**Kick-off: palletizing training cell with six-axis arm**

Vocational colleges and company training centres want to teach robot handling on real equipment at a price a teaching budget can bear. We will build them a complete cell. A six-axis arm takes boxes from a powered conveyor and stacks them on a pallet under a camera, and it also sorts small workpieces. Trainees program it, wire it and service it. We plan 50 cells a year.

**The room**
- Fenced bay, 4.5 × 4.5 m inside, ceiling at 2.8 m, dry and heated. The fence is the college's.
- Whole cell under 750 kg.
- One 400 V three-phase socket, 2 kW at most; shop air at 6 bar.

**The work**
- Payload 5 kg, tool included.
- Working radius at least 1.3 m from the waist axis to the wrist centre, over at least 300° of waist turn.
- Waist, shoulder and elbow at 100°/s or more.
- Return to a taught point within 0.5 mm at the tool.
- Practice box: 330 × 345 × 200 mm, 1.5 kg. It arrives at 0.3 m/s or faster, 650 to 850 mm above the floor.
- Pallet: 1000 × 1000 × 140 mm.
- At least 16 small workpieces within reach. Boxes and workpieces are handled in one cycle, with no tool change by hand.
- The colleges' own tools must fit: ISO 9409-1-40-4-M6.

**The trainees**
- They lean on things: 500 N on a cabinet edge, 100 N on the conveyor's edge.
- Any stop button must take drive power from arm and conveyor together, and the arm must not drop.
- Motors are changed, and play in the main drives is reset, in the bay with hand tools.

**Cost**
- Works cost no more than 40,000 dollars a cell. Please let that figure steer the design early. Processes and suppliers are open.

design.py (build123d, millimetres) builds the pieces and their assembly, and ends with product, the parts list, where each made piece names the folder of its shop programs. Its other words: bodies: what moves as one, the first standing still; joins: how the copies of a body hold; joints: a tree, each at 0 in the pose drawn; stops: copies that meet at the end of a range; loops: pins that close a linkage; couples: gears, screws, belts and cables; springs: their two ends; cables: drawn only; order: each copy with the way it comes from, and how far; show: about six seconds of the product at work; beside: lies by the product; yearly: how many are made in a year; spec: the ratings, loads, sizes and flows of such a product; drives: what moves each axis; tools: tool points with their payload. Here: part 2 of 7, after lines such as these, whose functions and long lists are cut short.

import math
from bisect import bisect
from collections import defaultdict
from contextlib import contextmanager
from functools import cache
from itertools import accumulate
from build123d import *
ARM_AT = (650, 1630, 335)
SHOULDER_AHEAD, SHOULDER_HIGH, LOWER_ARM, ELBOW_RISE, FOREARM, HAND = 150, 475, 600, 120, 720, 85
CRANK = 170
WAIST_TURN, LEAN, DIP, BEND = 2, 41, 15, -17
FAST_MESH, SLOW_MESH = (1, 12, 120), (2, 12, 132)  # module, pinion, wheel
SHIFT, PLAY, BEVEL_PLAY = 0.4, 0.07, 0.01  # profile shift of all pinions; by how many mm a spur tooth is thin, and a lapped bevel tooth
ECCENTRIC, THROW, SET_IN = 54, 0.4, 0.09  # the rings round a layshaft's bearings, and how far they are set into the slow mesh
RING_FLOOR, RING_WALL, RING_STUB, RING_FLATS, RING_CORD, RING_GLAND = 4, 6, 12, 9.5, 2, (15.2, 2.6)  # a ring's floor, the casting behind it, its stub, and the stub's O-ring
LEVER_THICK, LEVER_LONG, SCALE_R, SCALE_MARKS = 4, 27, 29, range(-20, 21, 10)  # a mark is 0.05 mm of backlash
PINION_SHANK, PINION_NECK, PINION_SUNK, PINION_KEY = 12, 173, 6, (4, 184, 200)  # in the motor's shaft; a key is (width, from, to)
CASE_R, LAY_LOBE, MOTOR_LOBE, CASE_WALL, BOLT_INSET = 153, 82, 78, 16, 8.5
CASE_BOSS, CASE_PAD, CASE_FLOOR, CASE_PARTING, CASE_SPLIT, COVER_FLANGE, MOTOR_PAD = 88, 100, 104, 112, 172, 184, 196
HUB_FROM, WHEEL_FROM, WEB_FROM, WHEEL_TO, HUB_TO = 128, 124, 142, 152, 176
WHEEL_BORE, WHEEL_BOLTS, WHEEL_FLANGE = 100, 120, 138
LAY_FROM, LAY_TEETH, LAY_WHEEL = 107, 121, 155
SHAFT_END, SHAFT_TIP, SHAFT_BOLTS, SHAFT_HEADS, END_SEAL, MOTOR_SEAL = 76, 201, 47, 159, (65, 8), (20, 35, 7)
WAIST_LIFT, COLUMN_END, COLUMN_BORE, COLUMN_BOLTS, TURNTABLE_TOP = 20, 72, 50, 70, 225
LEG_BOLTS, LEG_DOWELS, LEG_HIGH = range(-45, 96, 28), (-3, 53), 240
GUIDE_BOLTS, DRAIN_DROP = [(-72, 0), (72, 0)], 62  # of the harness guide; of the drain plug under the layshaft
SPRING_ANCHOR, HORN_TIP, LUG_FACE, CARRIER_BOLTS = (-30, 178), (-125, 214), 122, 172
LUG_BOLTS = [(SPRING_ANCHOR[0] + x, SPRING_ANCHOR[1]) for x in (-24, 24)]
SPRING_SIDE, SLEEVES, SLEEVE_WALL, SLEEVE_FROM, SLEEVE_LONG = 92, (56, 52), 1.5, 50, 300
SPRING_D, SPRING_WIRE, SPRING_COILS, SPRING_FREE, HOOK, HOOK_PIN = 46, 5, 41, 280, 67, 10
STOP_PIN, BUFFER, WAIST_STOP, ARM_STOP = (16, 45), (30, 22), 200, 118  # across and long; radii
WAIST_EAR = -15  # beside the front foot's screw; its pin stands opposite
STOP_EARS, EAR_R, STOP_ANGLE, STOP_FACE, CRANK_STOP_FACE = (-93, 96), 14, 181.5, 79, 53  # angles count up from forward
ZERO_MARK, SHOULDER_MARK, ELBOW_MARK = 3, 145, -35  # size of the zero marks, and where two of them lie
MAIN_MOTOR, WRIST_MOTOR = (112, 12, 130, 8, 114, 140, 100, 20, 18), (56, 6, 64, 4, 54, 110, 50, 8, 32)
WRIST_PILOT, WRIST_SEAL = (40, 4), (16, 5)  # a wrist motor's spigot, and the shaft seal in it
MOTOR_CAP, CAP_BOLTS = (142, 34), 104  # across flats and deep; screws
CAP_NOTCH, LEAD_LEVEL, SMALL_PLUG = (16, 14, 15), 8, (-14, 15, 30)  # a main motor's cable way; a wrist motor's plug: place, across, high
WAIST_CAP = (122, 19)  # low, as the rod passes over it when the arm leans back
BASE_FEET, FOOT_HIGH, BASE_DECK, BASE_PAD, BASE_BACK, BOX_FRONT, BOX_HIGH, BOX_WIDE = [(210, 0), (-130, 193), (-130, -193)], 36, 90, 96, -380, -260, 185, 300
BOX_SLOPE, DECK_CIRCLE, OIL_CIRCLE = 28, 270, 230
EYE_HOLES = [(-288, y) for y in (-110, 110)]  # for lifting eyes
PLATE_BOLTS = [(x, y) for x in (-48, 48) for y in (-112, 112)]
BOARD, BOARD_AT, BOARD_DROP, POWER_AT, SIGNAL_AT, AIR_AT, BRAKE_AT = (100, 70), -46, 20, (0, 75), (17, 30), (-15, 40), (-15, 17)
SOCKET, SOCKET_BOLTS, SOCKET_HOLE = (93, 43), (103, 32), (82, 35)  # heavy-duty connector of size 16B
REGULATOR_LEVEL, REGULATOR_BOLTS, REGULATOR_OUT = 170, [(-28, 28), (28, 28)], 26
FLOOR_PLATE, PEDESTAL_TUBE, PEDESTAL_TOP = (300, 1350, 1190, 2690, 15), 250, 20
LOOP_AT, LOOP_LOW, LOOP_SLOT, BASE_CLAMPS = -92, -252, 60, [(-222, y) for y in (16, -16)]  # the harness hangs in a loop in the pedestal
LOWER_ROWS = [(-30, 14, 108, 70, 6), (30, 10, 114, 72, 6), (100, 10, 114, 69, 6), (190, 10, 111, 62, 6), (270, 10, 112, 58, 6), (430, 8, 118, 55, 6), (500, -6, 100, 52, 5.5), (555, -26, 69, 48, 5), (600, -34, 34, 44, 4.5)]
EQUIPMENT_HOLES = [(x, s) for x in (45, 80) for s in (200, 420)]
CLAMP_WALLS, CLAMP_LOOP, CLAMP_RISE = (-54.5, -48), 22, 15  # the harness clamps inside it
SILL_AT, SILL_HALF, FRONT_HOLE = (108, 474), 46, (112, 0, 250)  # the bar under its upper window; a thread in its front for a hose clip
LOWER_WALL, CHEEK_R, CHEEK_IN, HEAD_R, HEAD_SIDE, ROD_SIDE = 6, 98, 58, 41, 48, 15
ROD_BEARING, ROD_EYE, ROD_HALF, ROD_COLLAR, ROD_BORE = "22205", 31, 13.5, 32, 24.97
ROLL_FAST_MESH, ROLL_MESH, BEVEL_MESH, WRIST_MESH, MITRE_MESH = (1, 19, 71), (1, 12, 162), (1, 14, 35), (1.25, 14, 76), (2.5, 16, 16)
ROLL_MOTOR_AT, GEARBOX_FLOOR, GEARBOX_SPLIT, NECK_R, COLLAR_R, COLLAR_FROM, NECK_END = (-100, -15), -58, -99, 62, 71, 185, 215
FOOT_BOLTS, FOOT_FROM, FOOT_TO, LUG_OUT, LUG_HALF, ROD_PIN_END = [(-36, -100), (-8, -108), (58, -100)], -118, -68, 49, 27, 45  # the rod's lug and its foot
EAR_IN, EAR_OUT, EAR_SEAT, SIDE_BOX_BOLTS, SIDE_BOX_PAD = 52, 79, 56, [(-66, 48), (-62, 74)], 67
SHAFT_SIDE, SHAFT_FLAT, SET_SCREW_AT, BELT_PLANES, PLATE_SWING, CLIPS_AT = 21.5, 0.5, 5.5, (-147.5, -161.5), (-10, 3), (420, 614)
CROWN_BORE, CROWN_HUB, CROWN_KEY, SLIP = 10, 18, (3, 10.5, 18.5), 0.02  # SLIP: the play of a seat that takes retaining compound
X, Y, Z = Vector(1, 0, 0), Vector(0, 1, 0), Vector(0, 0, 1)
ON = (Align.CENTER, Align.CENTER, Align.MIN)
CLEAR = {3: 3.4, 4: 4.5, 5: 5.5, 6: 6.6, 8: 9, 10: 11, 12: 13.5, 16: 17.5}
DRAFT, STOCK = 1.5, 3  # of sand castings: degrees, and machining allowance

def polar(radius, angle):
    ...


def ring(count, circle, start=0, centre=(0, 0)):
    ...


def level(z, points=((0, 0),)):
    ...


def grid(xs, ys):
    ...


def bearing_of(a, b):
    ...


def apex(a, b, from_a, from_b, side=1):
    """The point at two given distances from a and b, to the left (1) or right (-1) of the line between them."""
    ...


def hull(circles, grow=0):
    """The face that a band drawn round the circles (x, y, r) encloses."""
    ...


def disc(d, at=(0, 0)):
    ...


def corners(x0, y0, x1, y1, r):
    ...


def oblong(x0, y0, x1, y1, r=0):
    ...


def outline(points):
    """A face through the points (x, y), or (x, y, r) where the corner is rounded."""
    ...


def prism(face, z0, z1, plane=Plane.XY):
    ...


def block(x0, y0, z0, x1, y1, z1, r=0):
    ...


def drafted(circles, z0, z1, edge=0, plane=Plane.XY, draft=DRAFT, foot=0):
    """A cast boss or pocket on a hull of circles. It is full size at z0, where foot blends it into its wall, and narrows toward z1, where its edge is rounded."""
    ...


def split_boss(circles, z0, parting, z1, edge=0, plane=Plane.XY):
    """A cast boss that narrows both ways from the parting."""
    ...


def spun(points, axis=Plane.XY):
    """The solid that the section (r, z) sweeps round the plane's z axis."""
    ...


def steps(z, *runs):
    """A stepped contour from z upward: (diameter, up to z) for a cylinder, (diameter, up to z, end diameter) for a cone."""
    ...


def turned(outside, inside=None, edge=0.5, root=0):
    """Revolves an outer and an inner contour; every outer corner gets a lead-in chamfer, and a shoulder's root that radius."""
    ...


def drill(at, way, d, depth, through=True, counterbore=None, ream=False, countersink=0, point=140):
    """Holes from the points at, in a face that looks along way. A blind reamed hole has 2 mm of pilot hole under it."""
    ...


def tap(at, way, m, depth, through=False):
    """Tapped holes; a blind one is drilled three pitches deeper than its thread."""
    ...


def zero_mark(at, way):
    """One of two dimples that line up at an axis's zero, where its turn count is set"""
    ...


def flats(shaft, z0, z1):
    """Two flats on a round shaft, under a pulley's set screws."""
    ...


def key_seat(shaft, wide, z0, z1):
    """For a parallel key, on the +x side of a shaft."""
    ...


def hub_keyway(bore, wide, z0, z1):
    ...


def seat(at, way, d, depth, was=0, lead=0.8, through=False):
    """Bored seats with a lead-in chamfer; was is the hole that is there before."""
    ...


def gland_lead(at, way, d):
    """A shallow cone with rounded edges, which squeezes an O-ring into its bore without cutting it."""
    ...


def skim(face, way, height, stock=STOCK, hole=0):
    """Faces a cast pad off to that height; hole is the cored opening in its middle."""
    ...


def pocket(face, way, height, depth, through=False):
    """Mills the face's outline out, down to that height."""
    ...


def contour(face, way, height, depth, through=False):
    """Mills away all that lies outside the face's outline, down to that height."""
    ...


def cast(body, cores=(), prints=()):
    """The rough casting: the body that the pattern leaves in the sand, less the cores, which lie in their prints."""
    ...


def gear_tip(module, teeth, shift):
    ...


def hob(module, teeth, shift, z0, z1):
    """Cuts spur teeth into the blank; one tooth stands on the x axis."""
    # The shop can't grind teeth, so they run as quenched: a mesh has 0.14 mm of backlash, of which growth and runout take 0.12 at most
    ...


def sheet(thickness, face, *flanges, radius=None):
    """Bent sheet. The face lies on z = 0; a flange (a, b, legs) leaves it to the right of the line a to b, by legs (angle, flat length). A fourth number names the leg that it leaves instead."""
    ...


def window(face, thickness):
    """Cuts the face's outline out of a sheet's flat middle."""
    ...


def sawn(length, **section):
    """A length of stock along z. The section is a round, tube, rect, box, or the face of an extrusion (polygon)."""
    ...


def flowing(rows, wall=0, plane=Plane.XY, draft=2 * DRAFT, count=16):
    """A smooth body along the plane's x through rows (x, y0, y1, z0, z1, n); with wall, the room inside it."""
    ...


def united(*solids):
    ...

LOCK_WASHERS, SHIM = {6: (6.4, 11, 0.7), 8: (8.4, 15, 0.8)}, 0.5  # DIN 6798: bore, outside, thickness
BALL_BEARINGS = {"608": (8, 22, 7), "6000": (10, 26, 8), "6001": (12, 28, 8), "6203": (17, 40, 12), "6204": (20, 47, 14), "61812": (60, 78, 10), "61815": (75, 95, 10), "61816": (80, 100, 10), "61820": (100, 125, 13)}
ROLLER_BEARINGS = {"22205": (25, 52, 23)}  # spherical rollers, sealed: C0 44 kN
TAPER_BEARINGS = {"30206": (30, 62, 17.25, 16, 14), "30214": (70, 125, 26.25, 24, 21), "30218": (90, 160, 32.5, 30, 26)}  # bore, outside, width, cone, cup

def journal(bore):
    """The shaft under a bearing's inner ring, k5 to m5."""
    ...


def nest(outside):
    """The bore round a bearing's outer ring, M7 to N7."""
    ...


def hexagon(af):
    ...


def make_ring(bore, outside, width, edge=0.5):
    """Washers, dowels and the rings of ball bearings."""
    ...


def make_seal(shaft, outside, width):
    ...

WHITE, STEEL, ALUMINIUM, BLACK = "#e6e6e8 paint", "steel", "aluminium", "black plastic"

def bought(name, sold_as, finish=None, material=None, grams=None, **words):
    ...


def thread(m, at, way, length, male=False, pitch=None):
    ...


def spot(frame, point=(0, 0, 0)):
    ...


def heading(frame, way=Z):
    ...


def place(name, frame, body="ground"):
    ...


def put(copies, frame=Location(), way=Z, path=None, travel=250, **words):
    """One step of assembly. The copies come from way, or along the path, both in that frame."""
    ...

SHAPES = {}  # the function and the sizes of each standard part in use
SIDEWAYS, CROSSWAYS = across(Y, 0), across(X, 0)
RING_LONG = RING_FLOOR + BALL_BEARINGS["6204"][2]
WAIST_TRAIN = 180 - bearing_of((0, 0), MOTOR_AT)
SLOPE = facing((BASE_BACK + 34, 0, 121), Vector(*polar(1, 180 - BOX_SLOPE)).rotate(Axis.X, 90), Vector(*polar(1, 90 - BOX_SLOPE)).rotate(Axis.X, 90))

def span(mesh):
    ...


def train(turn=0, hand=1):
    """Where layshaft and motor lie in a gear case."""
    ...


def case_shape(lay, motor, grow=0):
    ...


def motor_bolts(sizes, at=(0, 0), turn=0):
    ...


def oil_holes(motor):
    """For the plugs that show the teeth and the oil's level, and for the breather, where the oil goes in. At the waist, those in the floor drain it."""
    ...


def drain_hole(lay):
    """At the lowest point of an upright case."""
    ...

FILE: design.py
def eccentrics(lay, motor):
    """The frames of a layshaft's two eccentric rings, in case and cover, with z into the gear room. Their throw points at the motor, so turning them sets the slow mesh alone."""
    axis = Pos(*lay) * Rot(0, 0, bearing_of(lay, motor)) * Pos(-THROW, 0)
    return axis * Pos(0, 0, LAY_FROM - RING_FLOOR), axis * Pos(0, 0, CASE_SPLIT + RING_LONG) * Rot(180, 0, 0)


def deck_holes():
    """They hold the base while it is machined"""
    return [polar(DECK_CIRCLE / 2, turn) for turn in (-108, -36, 36, 108)]


def case_bolts(lay, motor):
    """Screws and dowels round a case's rim; two screws stand at the flats of the motor's flange."""
    line = bearing_of((0, 0), motor)
    rim = hull(case_shape(lay, motor, -BOLT_INSET)).outer_wire()
    round_wheel = [tuple(rim.closest_points(Vector(*polar(CASE_R, line + 180 + 28 * k)))[0])[:2] for k in range(-4, 5)]
    round_motor = [p for p in ring(4, 2 * (MOTOR_LOBE - BOLT_INSET), bearing_of(motor, lay), motor) if abs((bearing_of(motor, p) - line + 180) % 360 - 180) < 60 and math.dist(p, lay) > LAY_LOBE]
    by_lay = Vector(*lay) + Vector(*polar(LAY_LOBE - BOLT_INSET, bearing_of((0, 0), lay) + math.copysign(45, (bearing_of((0, 0), lay) - line + 180) % 360 - 180)))
    return round_wheel + round_motor + [(by_lay.X, by_lay.Y)], [polar(CASE_R - BOLT_INSET, line + 180 + 98 * k) for k in (-1, 1)]


# ======================================================================== arm: floor plate, pedestal, base
def stop_hole(at, way):
    drill([at], way, STOP_PIN[0], STOP_PIN[1] - BUFFER[1], through=False, ream=True)


def floor_anchors():
    x0, y0, x1, y1, _ = FLOOR_PLATE
    return grid((x0 + 270, x1 - 60), (y0 + 60, y1 - 60))


def make_floor_plate():
    with BuildPart() as plate:
        sheet(FLOOR_PLATE[4], oblong(*FLOOR_PLATE[:4], 15))
        drill(level(FLOOR_PLATE[4], floor_anchors()), Z, CLEAR[16], FLOOR_PLATE[4])  # four M16 floor anchors belong to the site, and take the moment of a full stop; left out
    return plate.part


def make_pedestal_tube():
    with BuildPart() as tube:
        sawn(ARM_AT[2] - FLOOR_PLATE[4] - PEDESTAL_TOP, type="box", w=PEDESTAL_TUBE, h=PEDESTAL_TUBE, wall=8, r=16)
        tap([(-PEDESTAL_TUBE / 2, y, REGULATOR_LEVEL + z) for y, z in REGULATOR_BOLTS], -X, 5, 8, through=True)
    return tube.part


def make_filter_regulator():
    """Its back lies on z = 0; y is up. Shop air plugs in at -x, and the arm's hose at +x."""
    upright, level_ = Plane((0, 0, REGULATOR_OUT), X, Y), Plane((0, 0, REGULATOR_OUT), Y, X)
    with BuildPart() as unit:
        add([block(-35, -12, 0, 35, 36, 3, 3), block(-20, -20, 3, 20, 20, REGULATOR_OUT + 20, 4), prism(disc(23), REGULATOR_OUT + 20, REGULATOR_OUT + 32)])
        add([spun([(0, -105), *steps(-105, (10, -92), (24, -84, 36), (36, 0), (28, 62)), (0, 62)], upright), spun([(0, -58), *steps(-58, (7.2, -44), (12, -32), (16, 0), (13, 40)), (0, 40)], level_)])
        add([prism(disc(CLEAR[5], p), 0, 3) for p in REGULATOR_BOLTS], mode=Mode.SUBTRACT)
    return unit.part


def base_outline():
    """The base's drum, and the box behind it that holds its electrics."""
    return [(0, 0, 168), *[(BASE_BACK + 70, y, 40) for y in (-100, 100)]], corners(BASE_BACK, -BOX_WIDE / 2, BOX_FRONT, BOX_WIDE / 2, 24)


def make_pedestal_top():
    """It is also the floor of the base, and shuts its electrics in."""
    drum, box = base_outline()
    with BuildPart() as plate:
        sheet(PEDESTAL_TOP, hull([(*p, 36) for p in BASE_FEET] + drum + box, 2))
        window(hull([(x, 0, LOOP_SLOT / 2) for x in (0, LOOP_AT + 6)]), PEDESTAL_TOP)  # the harness goes down into the tube, and up again
        tap(level(PEDESTAL_TOP, BASE_CLAMPS), Z, 8, 10)
        tap(level(PEDESTAL_TOP, BASE_FEET), Z, 16, PEDESTAL_TOP, through=True)
    return plate.part


def make_base():
    drum, box = base_outline()
    less = lambda circles, wall: [(x, y, r - wall) for x, y, r in circles]
    beyond = lambda z: SLOPE * block(-200, -200, z, 200, 200, 100)
    feet = [drafted([(x, y, 32), (0.55 * x, 0.55 * y, 62)], -STOCK, FOOT_HIGH + 2, 5) for x, y in BASE_FEET]
    body = united(drafted(drum, -STOCK, BASE_DECK, 14), drafted(box, -STOCK, BOX_HIGH, 12) - beyond(0), drafted([(0, 0, 64)], BASE_DECK - 0.5, BASE_PAD + STOCK, 3, foot=5), *feet)
    ribs = [drafted([(*polar(20, a), 9), (*polar(175, a), 9)], BASE_DECK, 30, 3) for a in (0, 72, 144, -72, -144)]
    room = united(drafted(less(drum, 14), -STOCK, BASE_DECK - 18, 10), drafted(less(box, 12), -STOCK, BOX_HIGH - 12, 6) - beyond(-14))
    room = room - united(*ribs, drafted([(0, 0, 62)], BASE_DECK, 30, 3), drafted([(*polar(-WAIST_STOP, WAIST_EAR), 24), (0, 0, 24)], BASE_DECK, 60, 3)) - drafted([(0, 0, 200)], -20, -STOCK - 1)
    print_ = drafted(less(drum, 14), -STOCK, -40)
    core = united(room, print_, SLOPE * block(-42, -100, -20, 42, 100, 0, 8), drafted([(0, 0, 24)], 20, BASE_PAD + STOCK), drafted([(0, 0, 46)], 20, 61))
    with BuildPart() as base:
        cast(body, [core], [print_])
        skim(hull([(*p, 40) for p in BASE_FEET] + box + drum, 2), -Z, 0)
        seat([(0, 0, 30)], -Z, 96, 34, was=40, lead=0)  # the column's screws bear here
        skim(disc(134), Z, BASE_PAD)
        seat([(0, 0, BASE_PAD)], Z, TAPER_BEARINGS["30218"][0] + 0.05, BASE_PAD - WAIST_LIFT - COLUMN_END, was=40)
        drill(level(WAIST_LIFT + COLUMN_END, ring(8, COLUMN_BOLTS, 22.5)), Z, CLEAR[12], 30)
        seat(level(FOOT_HIGH + 2, BASE_FEET), Z, 32, 2, lead=0)
        drill(level(FOOT_HIGH, BASE_FEET), Z, CLEAR[16], FOOT_HIGH)
        tap(level(BASE_DECK, deck_holes()), Z, 8, 18, through=True)
        tap(level(BOX_HIGH, EYE_HOLES), Z, 8, 12, through=True)
        stop_hole((*polar(-WAIST_STOP, WAIST_EAR), BASE_DECK), Z)
        zero_mark((*polar(166.5, WAIST_EAR), 70), Vector(*polar(1, WAIST_EAR)))
        tap([spot(SLOPE, p) for p in level(0, PLATE_BOLTS)], Vector(heading(SLOPE)), 6, 14, through=True)
        drill([spot(SLOPE, p) for p in level(0.5, socket_bolts())], Vector(heading(SLOPE)), 6, 4, through=False, point=118)  # clear of the tips of the socket's screws
    return base.part


def board_holes():
    return grid((4 - BOARD[0] / 2, BOARD[0] / 2 - 4), (4 - BOARD[1] / 2, BOARD[1] / 2 - 4))


def socket_bolts(at=POWER_AT):
    return [(at[0] + x * SOCKET_BOLTS[0] / 2, at[1] + y * SOCKET_BOLTS[1] / 2) for x, y in grid((-1, 1), (-1, 1))]


def make_connector_plate():
    with BuildPart() as plate:
        sheet(3, oblong(-58, -122, 58, 122, 8))
        window(Pos(*POWER_AT) * oblong(-SOCKET_HOLE[0] / 2, -SOCKET_HOLE[1] / 2, SOCKET_HOLE[0] / 2, SOCKET_HOLE[1] / 2, 3), 3)
        drill(level(3, PLATE_BOLTS), Z, CLEAR[6], 3)
        drill(level(3, [(y, BOARD_AT + x) for x, y in board_holes()]), Z, CLEAR[3], 3)
        drill([(*SIGNAL_AT, 3)], Z, 20.5, 3)
        drill(level(3, (AIR_AT, BRAKE_AT)), Z, 12.5, 3)
        tap(level(3, socket_bolts()), Z, 4, 3, through=True)
    return plate.part


def make_measurement_board():
    with BuildPart() as board:
        add(block(-BOARD[0] / 2, -BOARD[1] / 2, 0, BOARD[0] / 2, BOARD[1] / 2, 1.6))
        drill(level(1.6, board_holes()), Z, 3.2, 1.6)
    return board.part


def make_standoff():
    with BuildPart() as standoff:
        add(prism(hexagon(5.5), 0, BOARD_DROP))
        add(prism(disc(3), 0, BOARD_DROP), mode=Mode.SUBTRACT)
    return standoff.part


def make_power_socket():
    x, y = SOCKET[0] / 2, SOCKET[1] / 2
    with BuildPart() as socket:
        add([block(-x - 10, -y, 0, x + 10, y, 5, 4), block(-x, -y, 5, x, y, 28, 4), block(7 - x, 6 - y, -12, x - 7, y - 6, 0, 2)])
        add([block(8 - x, 8 - y, 14, x - 8, y - 8, 28, 2), *[prism(disc(CLEAR[4], p), 0, 5) for p in socket_bolts((0, 0))]], mode=Mode.SUBTRACT)
    return socket.part


@cache
def make_hood(long, wide, high, top_entry=False):
    """A plug's hood on z = 0, with its insert under it and the cable's gland toward -x, or on top."""
    gland = Plane.XY.offset(high - 1) if top_entry else Plane((-long / 2, 0, 0.6 * high), Y, -X)
    with BuildPart() as hood:
        add(prism(outline([(-long / 2, 0), (long / 2, 0), (long / 2, high, 0.3 * high), (-long / 2, high, 4)]), -wide / 2, wide / 2, SIDEWAYS))
        fillet([e for e in hood.edges() if abs(e.center().Y) > wide / 2 - 0.1 and e.center().Z > 1], 3)
        add([block(8 - long / 2, 8 - wide / 2, -12, long / 2 - 8, wide / 2 - 8, 0, 2), prism(hexagon(28), 0, 9, gland), prism(disc(26), 9, 24, gland)])
    return hood.part


@cache
def make_bulkhead(m, head, high):
    """What sits in a round hole of a panel: its hexagon on z = 0, its thread toward -z."""
    with BuildPart() as part:
        add([prism(hexagon(m + 4), 0, 4), spun([(0, -16), *steps(-16, (m, 0), (head, high - 1), (head, high, head - 2)), (0, high)])])
    return part.part


# ======================================================================== arm: gear cases and covers
def ring_seat(at):
    """For an eccentric ring: its seat, the hole and the gland for its stub, and outside a faced boss with the scale for its lever."""
    way, (x, y, z) = Vector(heading(at)), spot(at, (0, 0, -RING_WALL))
    seat([spot(at, (0, 0, RING_LONG))], way, ECCENTRIC, RING_LONG)
    seat([spot(at)], way, *RING_GLAND, lead=0)
    gland_lead([spot(at)], way, RING_GLAND[0])
    drill([spot(at)], way, RING_STUB + 0.2, RING_WALL + STOCK)
    skim(disc(74, (x, y)), -way, z)
    for turn in SCALE_MARKS:
        zero_mark(spot(at, (*polar(-SCALE_R, turn), -RING_WALL)), -way)


def pan(bearing, lay, motor, boss_r, *lugs, proud=0):
    """An oil-tight case with the inner seats of output shaft and layshaft. Cover and motor go on with flange sealant; it and the oil aren't drawn"""
    bore, outside, width, *_ = TAPER_BEARINGS[bearing]
    cup, lip = HUB_FROM - width, 10 + 2 * (bore > 80)
    boss = round(cup - 3.75 - lip)
    face = boss - proud
    shell = united(drafted(case_shape(lay, motor), CASE_PARTING, CASE_FLOOR, 6), drafted(case_shape(lay, motor), CASE_PARTING, CASE_SPLIT + STOCK, draft=1.2),
                   drafted([(0, 0, boss_r)], CASE_FLOOR + 0.5, face - STOCK, 3, foot=5), drafted([(*lay, 36)], CASE_FLOOR + 0.5, LAY_FROM - RING_FLOOR - RING_WALL - STOCK, 2, foot=4), *lugs)
    shell -= drafted(case_shape(lay, motor, 1.7 - CASE_WALL), CASE_SPLIT + STOCK, CASE_PARTING, 4)
    shell = united(shell, drafted([(0, 0, outside / 2 + 13)], CASE_PARTING - 0.5, WHEEL_FROM - 2, 3, foot=5), drafted([(*lay, 35)], CASE_PARTING - 0.5, LAY_TEETH, 3, foot=5))
    cast(shell - drafted([(0, 0, bore / 2 + 7)], face - STOCK, CASE_PARTING) - drafted([(0, 0, outside / 2 - 3.5)], WHEEL_FROM, CASE_PARTING))
    bolts, pins = case_bolts(lay, motor)
    skim(hull(case_shape(lay, motor, 1)), Z, CASE_SPLIT, hole=2 * (CASE_R - CASE_WALL))
    seat([(0, 0, WHEEL_FROM - 2)], Z, nest(outside), WHEEL_FROM - 2 - cup, was=bore + 10)
    seat([(0, 0, cup)], Z, outside - 16, cup - boss - lip, was=bore + 10, lead=0)
    seat([(0, 0, boss + lip)], Z, bore + 20, lip + proud + 0.5, was=bore + 10, through=True)
    ring_seat(eccentrics(lay, motor)[0])
    tap(level(CASE_SPLIT, bolts), Z, 6, 14)
    tap(level(CASE_FLOOR, oil_holes(motor)), -Z, 8, CASE_PARTING - CASE_FLOOR, through=True)
    drill(level(CASE_SPLIT, pins), Z, 6, 8, through=False, ream=True)
    skim(disc(2 * boss_r + 4), -Z, face, hole=bore + 14)


def lid(bearing, lay, motor, top, *lugs):
    """The cover of a case, with the outer seats and the motor's pad."""
    bore, outside, width, *_ = TAPER_BEARINGS[bearing]
    face, hub, cup = CASE_SPLIT - STOCK, outside / 2 + 15, HUB_TO + width + SHIM
    shell = united(drafted(case_shape(lay, motor, -1.2), face, COVER_FLANGE, 2), spun([(0, COVER_FLANGE - 1), (134, COVER_FLANGE - 1), (132, COVER_FLANGE + 2), (hub - 2, COVER_FLANGE + 12), (0, COVER_FLANGE + 12)]))
    pads = [drafted([(*lay, 35)], face, MOTOR_PAD + STOCK - 1, 1.5), drafted([(*p, 11) for p in motor_bolts(MAIN_MOTOR, motor, bearing_of(motor, lay))], face, MOTOR_PAD + STOCK)]
    recess = spun([(hub - 2, face), (130, face), (128, CASE_SPLIT + 5, 3), (hub - 1, CASE_SPLIT + 14, 3)]) - pads
    print_ = drafted([(0, 0, 132)], face, face - 25)
    core = united(recess, print_, drafted([(0, 0, outside / 2 - 3.5)], face, cup - STOCK), drafted([(0, 0, bore / 2 + 7)], cup - STOCK, top if lugs else cup + 4))
    cast(united(shell, drafted([(0, 0, hub)], COVER_FLANGE + 7, top, 6, foot=12 * (not lugs)), *pads, *lugs), [core], [print_])
    bolts, pins = case_bolts(lay, motor)
    skim(hull(case_shape(lay, motor)), -Z, CASE_SPLIT)
    seat([(0, 0, CASE_SPLIT)], -Z, nest(outside), cup - CASE_SPLIT, was=bore + 10)
    seat([(0, 0, cup)], -Z, outside - 16, 3.5, was=bore + 10, lead=0)
    seat([(*motor, CASE_SPLIT)], -Z, 30, MOTOR_PAD - CASE_SPLIT - 3, lead=0)
    drill(level(CASE_SPLIT, pins), -Z, 6.02, COVER_FLANGE - CASE_SPLIT, ream=True)
    skim(hull([(*p, 12) for p in motor_bolts(MAIN_MOTOR, motor, bearing_of(motor, lay))]), Z, MOTOR_PAD)
    ring_seat(eccentrics(lay, motor)[1])
    seat([(*motor, MOTOR_PAD)], Z, 80.04, 4.5)
    seat([(*motor, MOTOR_PAD - 4.5)], Z, *MOTOR_SEAL[1:], was=28, lead=0.5)
    tap(level(MOTOR_PAD, motor_bolts(MAIN_MOTOR, motor, bearing_of(motor, lay))), Z, 8, 16)
    drill(level(COVER_FLANGE, bolts), Z, CLEAR[6], COVER_FLANGE - CASE_SPLIT, counterbore=(11, 1.5))
    tap(level(COVER_FLANGE + 8, oil_holes(motor)), Z, 8, 14, through=True)


def make_waist_case():
    ear = split_boss([(*polar(WAIST_STOP, WAIST_EAR), 12), (*polar(WAIST_STOP - 50, WAIST_EAR), 26)], 78, CASE_PARTING, 130, 3)  # meets the buffer
    with BuildPart() as case:
        pan("30218", *train(WAIST_TRAIN), 94, ear)
        zero_mark((*polar(WAIST_STOP + 11.5, WAIST_EAR), 86), Vector(*polar(1, WAIST_EAR)))
    return case.part


def make_turntable():
    high = LEG_HIGH - WAIST_LIFT
    rails = [drafted(corners(LEG_BOLTS[0] - 15, min(s * 72, s * 104), LEG_BOLTS[-1] + 13, max(s * 72, s * 104), 8), COVER_FLANGE - 1, high + 14, 4) for s in (-1, 1)]
    with BuildPart() as table:
        lid("30218", *train(WAIST_TRAIN), TURNTABLE_TOP, *rails)
        seat([(0, 0, HUB_TO + 36)], -Z, 110, TURNTABLE_TOP - HUB_TO - 36, was=100, through=True)
        tap(level(TURNTABLE_TOP, GUIDE_BOLTS), Z, 5, 9)
        for s in (-1, 1):
            pocket(oblong(LEG_BOLTS[0] - 32, high - 22, LEG_BOLTS[-1] + 30, high + 28, 11), Y * s, s * CASE_PAD, 4.5)
            tap([(x, s * CASE_PAD, high) for x in LEG_BOLTS], Y * s, 10, 18)
            drill([(x, s * CASE_PAD, high) for x in LEG_DOWELS], Y * s, 8, 12, through=False, ream=True)
    return table.part


def make_harness_guide():
    """It bridges the column's mouth. The harness is tied to it through the slots, and twists over the free length below it"""
    with BuildPart() as guide:
        add([prism(hull([(0, 0, 36), *[(*p, 9) for p in GUIDE_BOLTS]]), 4, 14), *[prism(disc(18, p), 0, 4) for p in GUIDE_BOLTS]])
        add(spun([(0, 3), (26, 3), (22, 6, 3), (22, 11, 4), (27, 15), (0, 15)]), mode=Mode.SUBTRACT)
        add([Rot(0, 0, turn) * block(28, -3, 4, 30.5, 3, 14) for turn in range(0, 360, 45)], mode=Mode.SUBTRACT)
        drill(level(14, GUIDE_BOLTS), Z, CLEAR[5], 14)
    return guide.part


def make_harness_clamp():
    """Its stud points to -z, and its loop lies along x."""
    with BuildPart() as clamp:
        add([spun([(0, -7), *steps(-7, (7, -6.5, 8), (8, 0), (11, 3)), (0, 3)]), prism(disc(CLAMP_LOOP + 5, (0, CLAMP_RISE)), -6, 6, CROSSWAYS)])
        add(prism(disc(CLAMP_LOOP, (0, CLAMP_RISE)), -6, 6, CROSSWAYS), mode=Mode.SUBTRACT)
    return clamp.part


def leg_points(xs, hand):
    return [(x - SHOULDER_AHEAD, hand * (LEG_HIGH - SHOULDER_HIGH)) for x in xs]


def gear_case(hand):
    lay, motor = train(0, hand)
    anchor, *bracket = [(x, hand * y) for x, y in (SPRING_ANCHOR, *LUG_BOLTS)]
    leg = [*[(*p, 19) for p in leg_points((LEG_BOLTS[0], LEG_BOLTS[-1]), hand)], (*motor, 70), (20, -hand * 110, 30)]
    lug = [*[(*p, 20) for p in bracket], (-4, hand * 125, 20), (-58, hand * 118, 20)]
    stop = polar(ARM_STOP, STOP_ANGLE)
    buttress = [drafted([(*stop, 19), (*polar(ARM_STOP - 18, STOP_ANGLE), 22)], CASE_FLOOR + 1, STOP_FACE - STOCK)] * (hand > 0)
    with BuildPart() as case:
        pan("30214", lay, motor, 96, split_boss(leg, CASE_PAD - STOCK, CASE_PARTING, 124, 2), split_boss(lug, CASE_FLOOR, CASE_PARTING, LUG_FACE + 2, 2), drafted([(*anchor, 17)], CASE_FLOOR + 1, SPRING_SIDE + 10 - STOCK), *buttress, proud=(CASE_BOSS - STOP_FACE) * (hand > 0))
        pocket(hull([(x, y + hand * v, 24) for x, y in leg_points((LEG_BOLTS[0] - 10, LEG_BOLTS[-1] + 25), hand) for v in (-10, 0)]), -Z, CASE_PAD, STOCK + 0.5)
        skim(disc(38, anchor), -Z, SPRING_SIDE + 10)
        tap([(*anchor, SPRING_SIDE + 10)], -Z, 12, 20, through=True)
        tap(level(CASE_FLOOR, bracket), -Z, 8, LUG_FACE + 2 - CASE_FLOOR, through=True)
        drill(level(CASE_PAD, leg_points(LEG_DOWELS, hand)), -Z, 8, 24, ream=True)
        if hand > 0:
            skim(hull([(*stop, 20), (*polar(ARM_STOP - 18, STOP_ANGLE), 23)]), -Z, STOP_FACE)
            stop_hole((*stop, STOP_FACE), -Z)
            zero_mark((*polar(96, SHOULDER_MARK), CASE_BOSS + 5), Vector(*polar(1, SHOULDER_MARK)))
        else:  # the carrier's screws go in from inside, through wide holes, once the arm's bearing has brought it into line
            drill(level(CASE_PARTING + 1, ring(6, CARRIER_BOLTS)), Z, 7.5, CASE_PARTING + 1 - CASE_BOSS, counterbore=(13, 3))
        pocket(hull([(anchor[0] + u, anchor[1] + hand * v, 16) for u, v in grid((-36, 36), (0, 12))]), Z, LUG_FACE, 2.5)
        drill(level(124, leg_points(LEG_BOLTS, hand)), Z, CLEAR[10], 124 - CASE_PAD, counterbore=(17, 1.5))
    return case.part


def make_shoulder_case():
    return gear_case(1)


def make_elbow_drive_case():
    return gear_case(-1)


def gear_cover(hand):
    with BuildPart() as cover:
        lid("30214", *train(0, hand), 216)
        tap([(*drain_hole(train(0, hand)[0]), COVER_FLANGE)], Z, 8, COVER_FLANGE - CASE_SPLIT, through=True)
    return cover.part


def make_shoulder_cover():
    return gear_cover(1)


def make_elbow_drive_cover():
    return gear_cover(-1)


# ======================================================================== arm: main gears and shafts
def make_main_wheel():
    module, _, teeth = SLOW_MESH
    with BuildPart() as wheel:
        turned(steps(WHEEL_FROM, (gear_tip(module, teeth, -SHIFT), WHEEL_TO)), steps(WHEEL_FROM, (236, WEB_FROM), (WHEEL_BORE + 0.04, WHEEL_TO)), root=2)
        drill(level(WHEEL_TO, ring(8, WHEEL_BOLTS)), Z, CLEAR[10], WHEEL_TO - WEB_FROM)
        hob(module, teeth, -SHIFT, WHEEL_FROM, WHEEL_TO)
    return wheel.part


def make_waist_column():
    with BuildPart() as column:
        turned(steps(COLUMN_END, (journal(90), HUB_FROM), (102, HUB_FROM + 2), (WHEEL_FLANGE, WEB_FROM), (WHEEL_BORE, HUB_TO), (journal(90), TURNTABLE_TOP + 1)), steps(COLUMN_END, (COLUMN_BORE, TURNTABLE_TOP + 1)), 0.8)
        tap(level(WEB_FROM, ring(8, WHEEL_BOLTS)), Z, 10, WEB_FROM - HUB_FROM - 2, through=True)
        tap(level(COLUMN_END, ring(8, COLUMN_BOLTS, 22.5)), -Z, 12, 25)
    return column.part


def shaft_holes():
    spots = ring(8, SHAFT_BOLTS)
    return [p for k, p in enumerate(spots) if k % 4], spots[::4]


def make_shoulder_shaft():
    (bolts, pins), floor = shaft_holes(), SHAFT_TIP - END_SEAL[1] - 1
    with BuildPart() as shaft:
        turned(steps(SHAFT_END, (journal(70), HUB_FROM), (82, HUB_FROM + 2), (WHEEL_FLANGE, WEB_FROM), (WHEEL_BORE, WHEEL_TO), (82, HUB_TO), (journal(70), SHAFT_TIP)), steps(SHAFT_END, (24, floor), (END_SEAL[0], SHAFT_TIP)), 0.8)
        tap(level(WEB_FROM, ring(8, WHEEL_BOLTS)), Z, 10, WEB_FROM - HUB_FROM - 2, through=True)
        drill(level(floor, bolts), Z, 10.5, floor - SHAFT_END, counterbore=(16.5, floor - SHAFT_HEADS))
        drill(level(SHAFT_END, pins), -Z, 10, 13, through=False, ream=True)
    return shaft.part


def make_end_seal():
    """Shuts the hollow shaft and its screw holes against the oil. Its rubber rim is oversize."""
    d, wide = END_SEAL
    with BuildPart() as cap:
        add(spun([(d / 2 - 2, 0), (d / 2 - 0.3, 0), (d / 2 + 0.15, 1), (d / 2 + 0.15, wide), (0, wide), (0, wide - 2), (d / 2 - 2, wide - 2)]))
    return cap.part


def make_layshaft():
    module, teeth, _ = SLOW_MESH
    with BuildPart() as shaft:
        turned(steps(LAY_FROM, (journal(20), LAY_TEETH), (gear_tip(module, teeth, SHIFT), LAY_WHEEL), (journal(20), CASE_SPLIT + 14)), root=0.5)
        hob(module, teeth, SHIFT, LAY_TEETH, LAY_WHEEL)
    return shaft.part


def spur_wheel(module, teeth, bore, tight, hub, z0, teeth_from, teeth_to, z1, shift=-SHIFT):
    """A gear that is shrunk on its shaft."""
    with BuildPart() as wheel:
        runs = [(hub, teeth_from)] * (teeth_from > z0) + [(gear_tip(module, teeth, shift), teeth_to)] + [(hub, z1)] * (z1 > teeth_to)
        turned(steps(z0, *runs), steps(z0, (round(journal(bore) - tight, 3), z1)), 0.5, 0.5)
        hob(module, teeth, shift, teeth_from, teeth_to)
    return wheel.part

def pinion(mesh, shaft, z0, teeth_from, teeth_to, z1):
    module, teeth, _ = mesh
    with BuildPart() as part:
        turned(steps(z0, *[(shaft, teeth_from)] * (teeth_from > z0), (gear_tip(module, teeth, SHIFT), teeth_to), (shaft, z1)), edge=0.3, root=0.5)
        hob(module, teeth, SHIFT, teeth_from - 1, teeth_to + 1)
    return part.part


def make_lay_wheel():
    return spur_wheel(*FAST_MESH[::2], 20, 0.04, 28, LAY_WHEEL, LAY_WHEEL, CASE_SPLIT - 3, CASE_SPLIT)


def make_motor_pinion():
    """Its keyed shank slides into the motor's shaft by hand, with retaining compound, and a screw through it draws it home. The neck leaves the hob room, and widens without a notch."""
    (module, teeth, _), mouth, end, teeth_to = FAST_MESH, MOTOR_PAD - MAIN_MOTOR[8], MOTOR_PAD + PINION_SUNK, CASE_SPLIT - 2
    with BuildPart() as part:
        turned(steps(LAY_WHEEL, (gear_tip(module, teeth, SHIFT), teeth_to), (10.2, PINION_NECK), (10.2, mouth, PINION_SHANK - SLIP), (PINION_SHANK - SLIP, end)), edge=0.3, root=1)
        drill([(0, 0, LAY_WHEEL)], -Z, CLEAR[4], end - LAY_WHEEL)
        key_seat(PINION_SHANK, *PINION_KEY)
        hob(module, teeth, SHIFT, LAY_WHEEL - 1, teeth_to + 1)
    return part.part


def make_oil_plug():
    with BuildPart() as plug:
        turned(steps(-8, (8, 0)))
        add(prism(hexagon(4), -4, 0), mode=Mode.SUBTRACT)
    return plug.part


def make_breather():
    with BuildPart() as plug:
        add(make_oil_plug())
        add(prism(disc(2), -8, -4), mode=Mode.SUBTRACT)
    return plug.part


def make_eccentric_ring():
    """A cup round a layshaft's bearing. Its stub goes out through the casting, and carries a lever on two flats that lie along the throw."""
    (_, outside, width), end = BALL_BEARINGS["6204"], 0.3 - RING_WALL - LEVER_THICK
    with BuildPart() as part:
        turned(steps(end, (RING_STUB, 0), (ECCENTRIC - 0.03, RING_LONG)), steps(end, (0, RING_FLOOR - 1), (38, RING_FLOOR), (outside - 3, RING_LONG)), 0.4)
        seat([(THROW, 0, RING_LONG)], Z, nest(outside), width, was=outside - 4, lead=0.4)
        contour(oblong(-RING_STUB, -RING_FLATS / 2, RING_STUB, RING_FLATS / 2, 2), -Z, 0.5 - RING_WALL, LEVER_THICK + 0.2)
        tap([(0, 0, end)], -Z, 5, 8)
    return part.part


def make_setting_lever():
    """With the cover shut, both levers of a layshaft are turned to the same mark, until the slow mesh just runs free at its tightest place; their screws then clamp the rings."""
    with BuildPart() as lever:
        sheet(LEVER_THICK, hull([(0, 0, 10), (1.5 - LEVER_LONG, 0, 1.5)]))
        window((disc(RING_STUB + 0.2) & oblong(-RING_STUB, -RING_FLATS / 2 - 0.1, RING_STUB, RING_FLATS / 2 + 0.1)).face(), LEVER_THICK)
    return lever.part


def make_bearing_carrier():
    with BuildPart() as carrier:
        turned(steps(CHEEK_IN + 4, (journal(100), SHAFT_END - 1), (107, SHAFT_END + 2), (CARRIER_BOLTS + 16, CASE_BOSS)), steps(CHEEK_IN + 4, (78, CASE_BOSS)))
        tap(level(CASE_BOSS, ring(6, CARRIER_BOLTS)), Z, 6, CASE_BOSS - SHAFT_END - 2, through=True)
    return carrier.part


# ======================================================================== arm: servo motors, with z = 0 on the flange and the shaft toward -z
def motor_stack(sizes):
    """Where stator and brake begin and end."""
    length, flange = sizes[5], sizes[1]
    return flange + 8, 0.5 * length, 0.55 * length, 0.77 * length


@cache
def make_motor_housing(sizes):
    flange, thick, circle, m, across_, length, stator, shaft, _ = sizes
    main = sizes == MAIN_MOTOR
    with BuildPart() as housing:
        add(block(-flange / 2, -flange / 2, 0, flange / 2, flange / 2, thick, flange / 11 if main else 6.5))
        add(prism(outline([(*p, 8) for p in ring(8, across_ / math.cos(math.pi / 8), 22.5)]) if main else disc(across_), thick, length))
        if main:
            add(prism(disc(80), -4, 0))
            add([Rot(0, 0, a) * block(across_ / 2 - 2, y - 1.5, 24, across_, y + 1.5, length - 16) for a in (0, 90, 180, 270) for y in (-14, 0, 14)], mode=Mode.SUBTRACT)
            add([prism(disc(4, p), length - 14, length) for p in ring(4, CAP_BOLTS, 45)], mode=Mode.SUBTRACT)
        else:
            add(spun([(0, -WRIST_PILOT[1]), *steps(-WRIST_PILOT[1], (WRIST_PILOT[0] - 1, 0.5 - WRIST_PILOT[1], WRIST_PILOT[0]), (WRIST_PILOT[0], 0)), (0, 0)]))
        mouth = shaft / 2 + 1 if main else WRIST_SEAL[0] / 2
        add(spun([(0, -4), (mouth, -4), (mouth, 1), (1.1 * shaft, 1), (1.1 * shaft, thick + 2), (stator / 2, thick + 2), (stator / 2, 0.8 * length), (1.1 * shaft, 0.8 * length), (1.1 * shaft, 0.87 * length),
                  (0.42 * stator, 0.87 * length), (0.42 * stator, length - 2), (shaft / 2, length - 2), (shaft / 2, length), (0, length)]), mode=Mode.SUBTRACT)
        add([prism(disc(CLEAR[m], p), 0, thick) for p in motor_bolts(sizes)], mode=Mode.SUBTRACT)
        if main:  # the socket, with a key
            add(block(-18, -15, length, 22, 15, length + 3, 3))
            add(prism(outline([(-14, -11), (18, -11), (18, 7), (14, 11), (-14, 11)]), length, length + 3), mode=Mode.SUBTRACT)
        else:
            add(prism(disc(SMALL_PLUG[1] + 2, SMALL_PLUG[:1] + (0,)), length, length + 8))
            add(prism(disc(12, SMALL_PLUG[:1] + (0,)) & oblong(-30, -7, 0, 5), length, length + 8), mode=Mode.SUBTRACT)
    return housing.part


@cache
def make_motor_plug(sizes):
    """Phases, earth, brake and resolver in one keyed plug: a flat one on the main motors, a straight one on the wrist motors"""
    length, (x, d, high) = sizes[5], SMALL_PLUG
    with BuildPart() as plug:
        if sizes == MAIN_MOTOR:
            add([prism(outline([(-14, -11), (18, -11), (18, 7), (14, 11), (-14, 11)]), length, length + 3), block(-18, -15, length + 3, 22, 15, length + 14, 3), prism(disc(12, (0, length + LEAD_LEVEL)), -32, -18, CROSSWAYS)])
        else:
            add([prism(disc(12, (x, 0)) & oblong(-30, -7, 0, 5), length, length + 8), spun([(0, 8), *steps(8, (d, high - 5), (d, high, 10)), (0, high)], Plane((x, 0, length)))])
    return plug.part


@cache
def make_motor_stator(sizes):
    r, (z0, z1, _, _) = sizes[6] / 2, motor_stack(sizes)
    with BuildPart() as stator:
        add(spun([(0.66 * r, z0), (0.9 * r, z0), (0.9 * r, z0 + 6), (r, z0 + 6), (r, z1 - 6), (0.9 * r, z1 - 6), (0.9 * r, z1), (0.66 * r, z1), (0.66 * r, z1 - 6), (0.6 * r, z1 - 6), (0.6 * r, z0 + 6), (0.66 * r, z0 + 6)]))
    return stator.part


@cache
def make_motor_brake(sizes):
    r, shaft, (_, _, z0, z1) = sizes[6] / 2, sizes[7], motor_stack(sizes)
    with BuildPart() as brake:
        add(spun([(0.7 * shaft, z0), (r, z0), (r, z1), (0.7 * shaft, z1), (0.7 * shaft, z1 - 3), (0.85 * r, z1 - 3), (0.85 * r, z1 - 8), (0.7 * shaft, z1 - 8)]))
    return brake.part


@cache
def make_motor_resolver(sizes):
    return make_ring(1.4 * sizes[7] + 1, 0.84 * sizes[6], 0.09 * sizes[5])


@cache
def make_motor_bearing(sizes):
    return make_ring(sizes[7] + 0.1, 2.2 * sizes[7], sizes[1])


@cache
def make_motor_seal(sizes):
    with BuildPart() as lip:
        add(make_seal(sizes[7], *WRIST_SEAL).rotate(Axis.X, 180))
    return lip.part


@cache
def make_motor_rotor(sizes):
    length, r, shaft, nose, (z0, z1, _, z3) = sizes[5], sizes[6] / 2, sizes[7] / 2, sizes[8], motor_stack(sizes)
    with BuildPart() as rotor:
        add(spun([(0, -nose), *steps(-nose, (2 * shaft, z0 + 6), (1.2 * r - 1.2, z1 - 6), (2 * shaft, z3 - 7.8), (1.6 * r, z3 - 3.2), (2 * shaft, 0.88 * length), (2.8 * shaft, 0.96 * length)), (0, 0.96 * length)]))
        if sizes == MAIN_MOTOR:
            add([prism(disc(PINION_SHANK), -nose, PINION_SUNK), prism(disc(4), PINION_SUNK, PINION_SUNK + 11)], mode=Mode.SUBTRACT)
            hub_keyway(PINION_SHANK, PINION_KEY[0], -nose, PINION_SUNK)
        else:
            flats(2 * shaft, -nose, -10)
    return rotor.part


def servo(sizes, frame, on, rotor, way, turn=0):
    """One bought motor with its brake, resolver and plug. Returns its housing and its rotor."""
    main = sizes == MAIN_MOTOR
    kind, sold = ("Wrist", "AC servo motor 0.42 N m 4500 rpm 200 W, 24 V brake, resolver, keyed plug, shaft with two flats and oil seal")
    if main:
        kind, sold = ("Main", f"AC servo motor 4.3 N m 3000 rpm 1.3 kW, 24 V brake, resolver, keyed plug, shaft bored {PINION_SHANK} H7 with keyway and tapped M4")
    tapped = {"housing": [thread(4, (*p, sizes[5]), -Z, 14) for p in ring(4, CAP_BOLTS, 45)], "rotor": [thread(4, (0, 0, PINION_SUNK), Z, 11)]} if main else {}
    parts = [("housing", make_motor_housing, WHITE if main else "black paint", "aluminium", (1500, 130), [0]), ("stator", make_motor_stator, "copper", "silicon steel, copper", (1900, 220), [0]),
             ("brake", make_motor_brake, "zinc steel", "steel", (1300, 230), [0]), ("resolver", make_motor_resolver, "dark green plastic", "silicon steel, copper", (250, 50), [0.875 * sizes[5]]),
             ("bearing", make_motor_bearing, STEEL, "bearing steel", (90, 8), [1, 0.8 * sizes[5] - 0.02 * sizes[5] * main]), ("plug", make_motor_plug, BLACK, "PA6", (30, 12), [0]), ("rotor", make_motor_rotor, STEEL, "steel, magnets", (1200, 140), [0])]
    parts[-1:-1] = [("seal", make_motor_seal, "black rubber", "rubber", (0, 2), [1])] * (not main)
    copies = []
    for part, shape, finish, material, grams, heights in parts:
        name = bought(f"{kind} motor {part}", sold, finish, material, grams[not main], threads=tapped.get(part))
        SHAPES[name] = shape, (sizes,)
        copies += [place(name, frame * Rot(0, 0, turn), rotor) if part == "rotor" else place(name, frame * Pos(0, 0, z), on) for z in heights]
    put(copies, frame, way)
    return copies[0], copies[-1]


def motor_cap(wide, deep):
    shape = lambda af: outline([(*p, 14) for p in ring(8, af / math.cos(math.pi / 8), 22.5)])
    with BuildPart() as cap:
        add(prism(shape(wide), 0, deep))
        fillet(cap.faces().sort_by(Axis.Z)[-1].edges(), min(5, deep - CAP_NOTCH[2] - 1.5))
        add(prism(shape(wide - 8), 2.5, deep - 2.5), mode=Mode.SUBTRACT)
        add(prism(disc(84), 0, 2.5), mode=Mode.SUBTRACT)
        add([prism(disc(12, p), 0, deep - 1) for p in ring(4, CAP_BOLTS, 45)])
        drill(level(deep, ring(4, CAP_BOLTS, 45)), Z, CLEAR[4], deep, counterbore=(8, 4))
        add(block(-wide / 2, -CAP_NOTCH[1] / 2, 0, 0, CAP_NOTCH[1] / 2, CAP_NOTCH[2]), mode=Mode.SUBTRACT)  # it goes on over the plugged lead
    return cap.part


def make_motor_cap():
    return motor_cap(*MOTOR_CAP)


def make_waist_motor_cap():
    return motor_cap(*WAIST_CAP)


def make_lead_seal():
    """Slit, so that it goes round a lead that has its plug on. The cap's wall lies between its ribs."""
    long, wide, high = CAP_NOTCH
    with BuildPart() as bush:
        add([block(0, -wide / 2 - 0.5, 0, long, wide / 2 + 0.5, high), block(-1.5, -wide / 2 - 2, 0, 0, wide / 2 + 2, high + 1), block(4, -wide / 2 - 2, 2.5, 5.5, wide / 2 + 2, high + 1)])
        add([prism(disc(10, (0, LEAD_LEVEL)), -2, long, CROSSWAYS), block(-2, -0.1, 0, long, 0.1, LEAD_LEVEL)], mode=Mode.SUBTRACT)
    return bush.part


# ======================================================================== arm: lower arm, linkage, springs
def make_lower_arm():
    along = Plane((0, 0, 0), Z, Y)
    rows = [(s, back, front, -half, half, n) for s, back, front, half, n in LOWER_ROWS]
    body = united(flowing(rows, plane=along), split_boss([(0, 0, CHEEK_R)], -SHAFT_END - STOCK, 0, SHAFT_END + STOCK, 2, SIDEWAYS), split_boss([(0, LOWER_ARM, HEAD_R)], -HEAD_SIDE - STOCK, 0, HEAD_SIDE + STOCK, 2, SIDEWAYS))
    ears = [[(*polar(ARM_STOP, turn), EAR_R), (*polar(ARM_STOP - 32, turn), EAR_R + 2)] for turn in STOP_EARS]  # they meet the buffers of shoulder case and crank
    sill = split_boss([(*SILL_AT, 8), (SILL_AT[0] - 8, SILL_AT[1] - 2, 8)], -SILL_HALF, 0, SILL_HALF, 4, SIDEWAYS)
    body = united(body, sill, *[split_boss(ear, -SHAFT_END - STOCK, 0, SHAFT_END + STOCK, 2, SIDEWAYS) for ear in ears])
    room = flowing([(rows[0][0] - 2, *rows[0][1:]), *rows[1:-2], (535, -17, 80, -49, 49, 5)], LOWER_WALL, along) - [prism(disc(2 * CHEEK_R + 40), s * (CHEEK_IN - 1), s * 90, SIDEWAYS) for s in (-1, 1)]
    fork = united(*[split_boss(shape, 2 - CHEEK_IN, 0, CHEEK_IN - 2, 4, SIDEWAYS) for shape in ([(-25, 0, 96), (-32, 68, 55), (25, -62, 72), *[(x, z, r + 5) for (x, z, r), _ in ears]], corners(20, -120, 140, -26, 10))])
    opening = split_boss([(66, 496, 14), (160, 496, 14), (160, 536, 14), (36, 536, 14)], -35, 0, 35, 9, SIDEWAYS)
    mouth = split_boss([(*p, 12) for p in grid((84, 150), (-50, -4))], -42, 0, 42, 9, SIDEWAYS)
    bolts, pins = shaft_holes()
    with BuildPart() as arm:
        cast(body, [united(room, fork, opening, mouth)], [fork, opening, mouth])
        for s in (1, -1):
            skim(hull([(0, 0, CHEEK_R), *[ear[0] for ear in ears]], 1), Y * s, s * SHAFT_END)
            skim(disc(2 * HEAD_R + 2, (0, LOWER_ARM)), Y * s, s * HEAD_SIDE)
        seat([(0, SHAFT_END, 0)], Y, nest(125), 14)
        seat([(0, SHAFT_END - 14, 0)], Y, 117, 6, lead=0, through=True)
        seat([(0, HEAD_SIDE, LOWER_ARM)], Y, 30.05, 2 * HEAD_SIDE, through=True)
        tap([(u, -SHAFT_END, v) for u, v in bolts], -Y, 10, SHAFT_END - CHEEK_IN + 2, through=True)
        drill([(u, -SHAFT_END, v) for u, v in pins], -Y, 10, 12, through=False, ream=True)
        for s in (1, -1):
            tap([(x, s * 63, z) for x, z in EQUIPMENT_HOLES], Y * s, 8, 18, through=True)
        tap([FRONT_HOLE], X, 6, LOWER_WALL + 2, through=True)
        (u, v), (x, z) = polar(1, SHOULDER_MARK), polar(52, ELBOW_MARK)
        zero_mark(((CHEEK_R - 1.5) * u, 7 - SHAFT_END, (CHEEK_R - 1.5) * v), Vector(u, 0, v))
        zero_mark((x, 45, LOWER_ARM + z), Y)
    return arm.part


def make_crank():
    bolts, pins = shaft_holes()
    with BuildPart() as crank:
        cast(united(split_boss([(0, 0, 37), (-CRANK, 0, 27)], 17, 28, 44, 4), drafted([(0, 0, 36)], 28, SHAFT_END + STOCK), split_boss([(-CRANK, 0, 22)], ROD_SIDE - STOCK, 28, ROD_PIN_END + STOCK), drafted([(-ARM_STOP, 0, 20)], 28, CRANK_STOP_FACE + STOCK)))
        skim(disc(46, (-CRANK, 0)), -Z, ROD_SIDE)
        skim(disc(46, (-CRANK, 0)), Z, ROD_PIN_END)
        seat([(-CRANK, 0, ROD_SIDE)], -Z, ROD_BORE, ROD_PIN_END - ROD_SIDE, through=True)
        skim(disc(74), Z, SHAFT_END)
        skim(disc(42, (-ARM_STOP, 0)), Z, CRANK_STOP_FACE)
        stop_hole((-ARM_STOP, 0, CRANK_STOP_FACE), Z)
        tap(level(SHAFT_END, bolts), Z, 10, 20)
        drill(level(SHAFT_END, pins), Z, 10, 12, through=False, ream=True)
    return crank.part


def make_parallel_rod():
    """It carries 21 kN when the elbow's drive gives its peak at the end of the range, less than half of what its roller bearings bear at rest."""
    ends, (_, outside, width) = [(0, 0), (0, LOWER_ARM)], ROLLER_BEARINGS[ROD_BEARING]
    with BuildPart() as rod:
        cast(united(split_boss([(0, 15, 13), (0, LOWER_ARM - 15, 13)], -9, 0, 9, 6), *[split_boss([(x, y + v, ROD_EYE) for v in (-2, 2)], -ROD_HALF - STOCK, 0, ROD_HALF + STOCK) for x, y in ends]))
        for p in ends:
            skim(disc(2 * ROD_EYE + 6, p), Z, ROD_HALF)
            skim(disc(2 * ROD_EYE + 6, p), -Z, -ROD_HALF)
        seat(level(-ROD_HALF, ends), -Z, nest(outside), ROD_HALF + width / 2)
        seat(level(width / 2, ends), -Z, outside - 6, ROD_HALF - width / 2, lead=0, through=True)
    return rod.part


def make_rod_pin():
    """It is pressed in up to its collar. A screw and washer at one end draw it against the lug, and those at the other clamp the bearing."""
    (bore, _, width), end = ROLLER_BEARINGS[ROD_BEARING], ROD_PIN_END - 0.5
    with BuildPart() as pin:
        turned(steps(-width / 2, (journal(bore), width / 2), (ROD_COLLAR, ROD_SIDE), (journal(bore), end)))
        tap([(0, 0, -width / 2)], -Z, 8, 15)
        tap([(0, 0, end)], Z, 8, 15)
    return pin.part


def washer(bore, outside, thick):
    with BuildPart() as part:
        turned(steps(0, (outside, thick)), steps(0, (bore, thick)), 0.4)
    return part.part


def make_rod_washer():
    return washer(CLEAR[8], ROD_COLLAR, 4)


def make_elbow_pin():
    """It slides through the arm's head. Its two screws clamp caps, cones, shims, spacers and head into one."""
    half = EAR_SEAT + TAPER_BEARINGS["30206"][2] - 1
    with BuildPart() as pin:
        turned(steps(-half, (journal(30), half)), edge=0.8)
        for s in (-1, 1):
            tap([(0, 0, s * half)], Z * s, 12, 16)
    return pin.part


def elbow_cone():
    """Where the cone of an elbow bearing begins and ends."""
    _, _, width, cone, _ = TAPER_BEARINGS["30206"]
    return EAR_SEAT + width - cone, EAR_SEAT + width


def make_elbow_spacer():
    return washer(30.1, 40, elbow_cone()[0] - SHIM - HEAD_SIDE)


def make_elbow_cap():
    with BuildPart() as cap:
        cone = elbow_cone()[1]
        turned(steps(cone, (50, EAR_OUT + 0.5), (68, SPRING_SIDE - 10)), steps(cone, (13, SPRING_SIDE - 15), (16, SPRING_SIDE - 10)))
    return cap.part


def spring_span():
    elbow = polar(LOWER_ARM, 90 - LEAN)
    return math.dist(SPRING_ANCHOR, elbow), 90 - bearing_of(SPRING_ANCHOR, elbow)


def make_spring():
    with BuildPart() as spring:
        Cylinder(SPRING_D / 2, spring_span()[0] - 2 * HOOK, align=ON)
        Cylinder(SPRING_D / 2 - SPRING_WIRE, spring_span()[0] - 2 * HOOK, align=ON, mode=Mode.SUBTRACT)
    return spring.part


HOOK_PIN_AT = HOOK + (SPRING_WIRE + HOOK_PIN) / 2


def spring_end(sleeve):
    """An eye for the pivot, a collar for the sleeve, and a fork whose pin takes the spring's hook."""
    collar, end = sleeve - 2 * SLEEVE_WALL - 0.3, HOOK_PIN_AT + 11
    with BuildPart() as eye:
        turned(steps(-17, (36, SLEEVE_FROM), (collar, SLEEVE_FROM + 12), (32, end)), edge=1)
        for s in (-1, 1):
            pocket(oblong(-28, -26, 28, SLEEVE_FROM - 3, 7), Y * s, s * 9.8, 8.5)
            tap([(s * collar / 2, 0, SLEEVE_FROM + 6)], X * s, 4, 8)
        pocket(oblong(-4.5, HOOK - 4.5, 4.5, end + 6, 4.5), Y, -1, 17, through=True)
        pocket(oblong(-4.5, HOOK - 4.5, 4.5, end + 6, 4.5), -Y, -1, 15, through=True)
        drill([(0, 9.8, 0)], Y, 19.97, 19.6, ream=True)
        drill([(16, 0, HOOK_PIN_AT)], X, HOOK_PIN, 32, ream=True)
    return eye.part


def make_spring_foot():
    return spring_end(SLEEVES[0])


def make_spring_head():
    return spring_end(SLEEVES[1])


def spring_sleeve(d):
    with BuildPart() as sleeve:
        sawn(SLEEVE_LONG, type="tube", d=d, wall=SLEEVE_WALL)
        for s in (-1, 1):
            drill([(s * d / 2, 0, 6)], X * s, CLEAR[4], 3)
    return sleeve.part


def make_outer_sleeve():
    return spring_sleeve(SLEEVES[0])


def make_inner_sleeve():
    return spring_sleeve(SLEEVES[1])


def make_lifting_bracket():
    with BuildPart() as bracket:
        sheet(10, hull([*[(*p, 14) for p in LUG_BOLTS], (*HORN_TIP, 19)]))
        for at, d in (*[(p, CLEAR[8]) for p in LUG_BOLTS], (HORN_TIP, 16)):
            window(disc(d, at), 10)
    return bracket.part


@cache
def make_shoulder_screw(length):
    with BuildPart() as screw:
        add(spun([(0, -18), (5, -18), (6, -17), *steps(-17, (12, 0), (15.97, length), (24, length + 10), (24, length + 11, 22)), (0, length + 11)]))
        add(prism(hexagon(8), length + 5, length + 11), mode=Mode.SUBTRACT)
    return screw.part


# ======================================================================== arm: elbow housing and forearm
ROLL_PINION_AT = apex((0, 0), ROLL_MOTOR_AT, span(ROLL_MESH), span(ROLL_FAST_MESH), -1)
LONG_SHAFT_AT = (SHAFT_SIDE, 0)
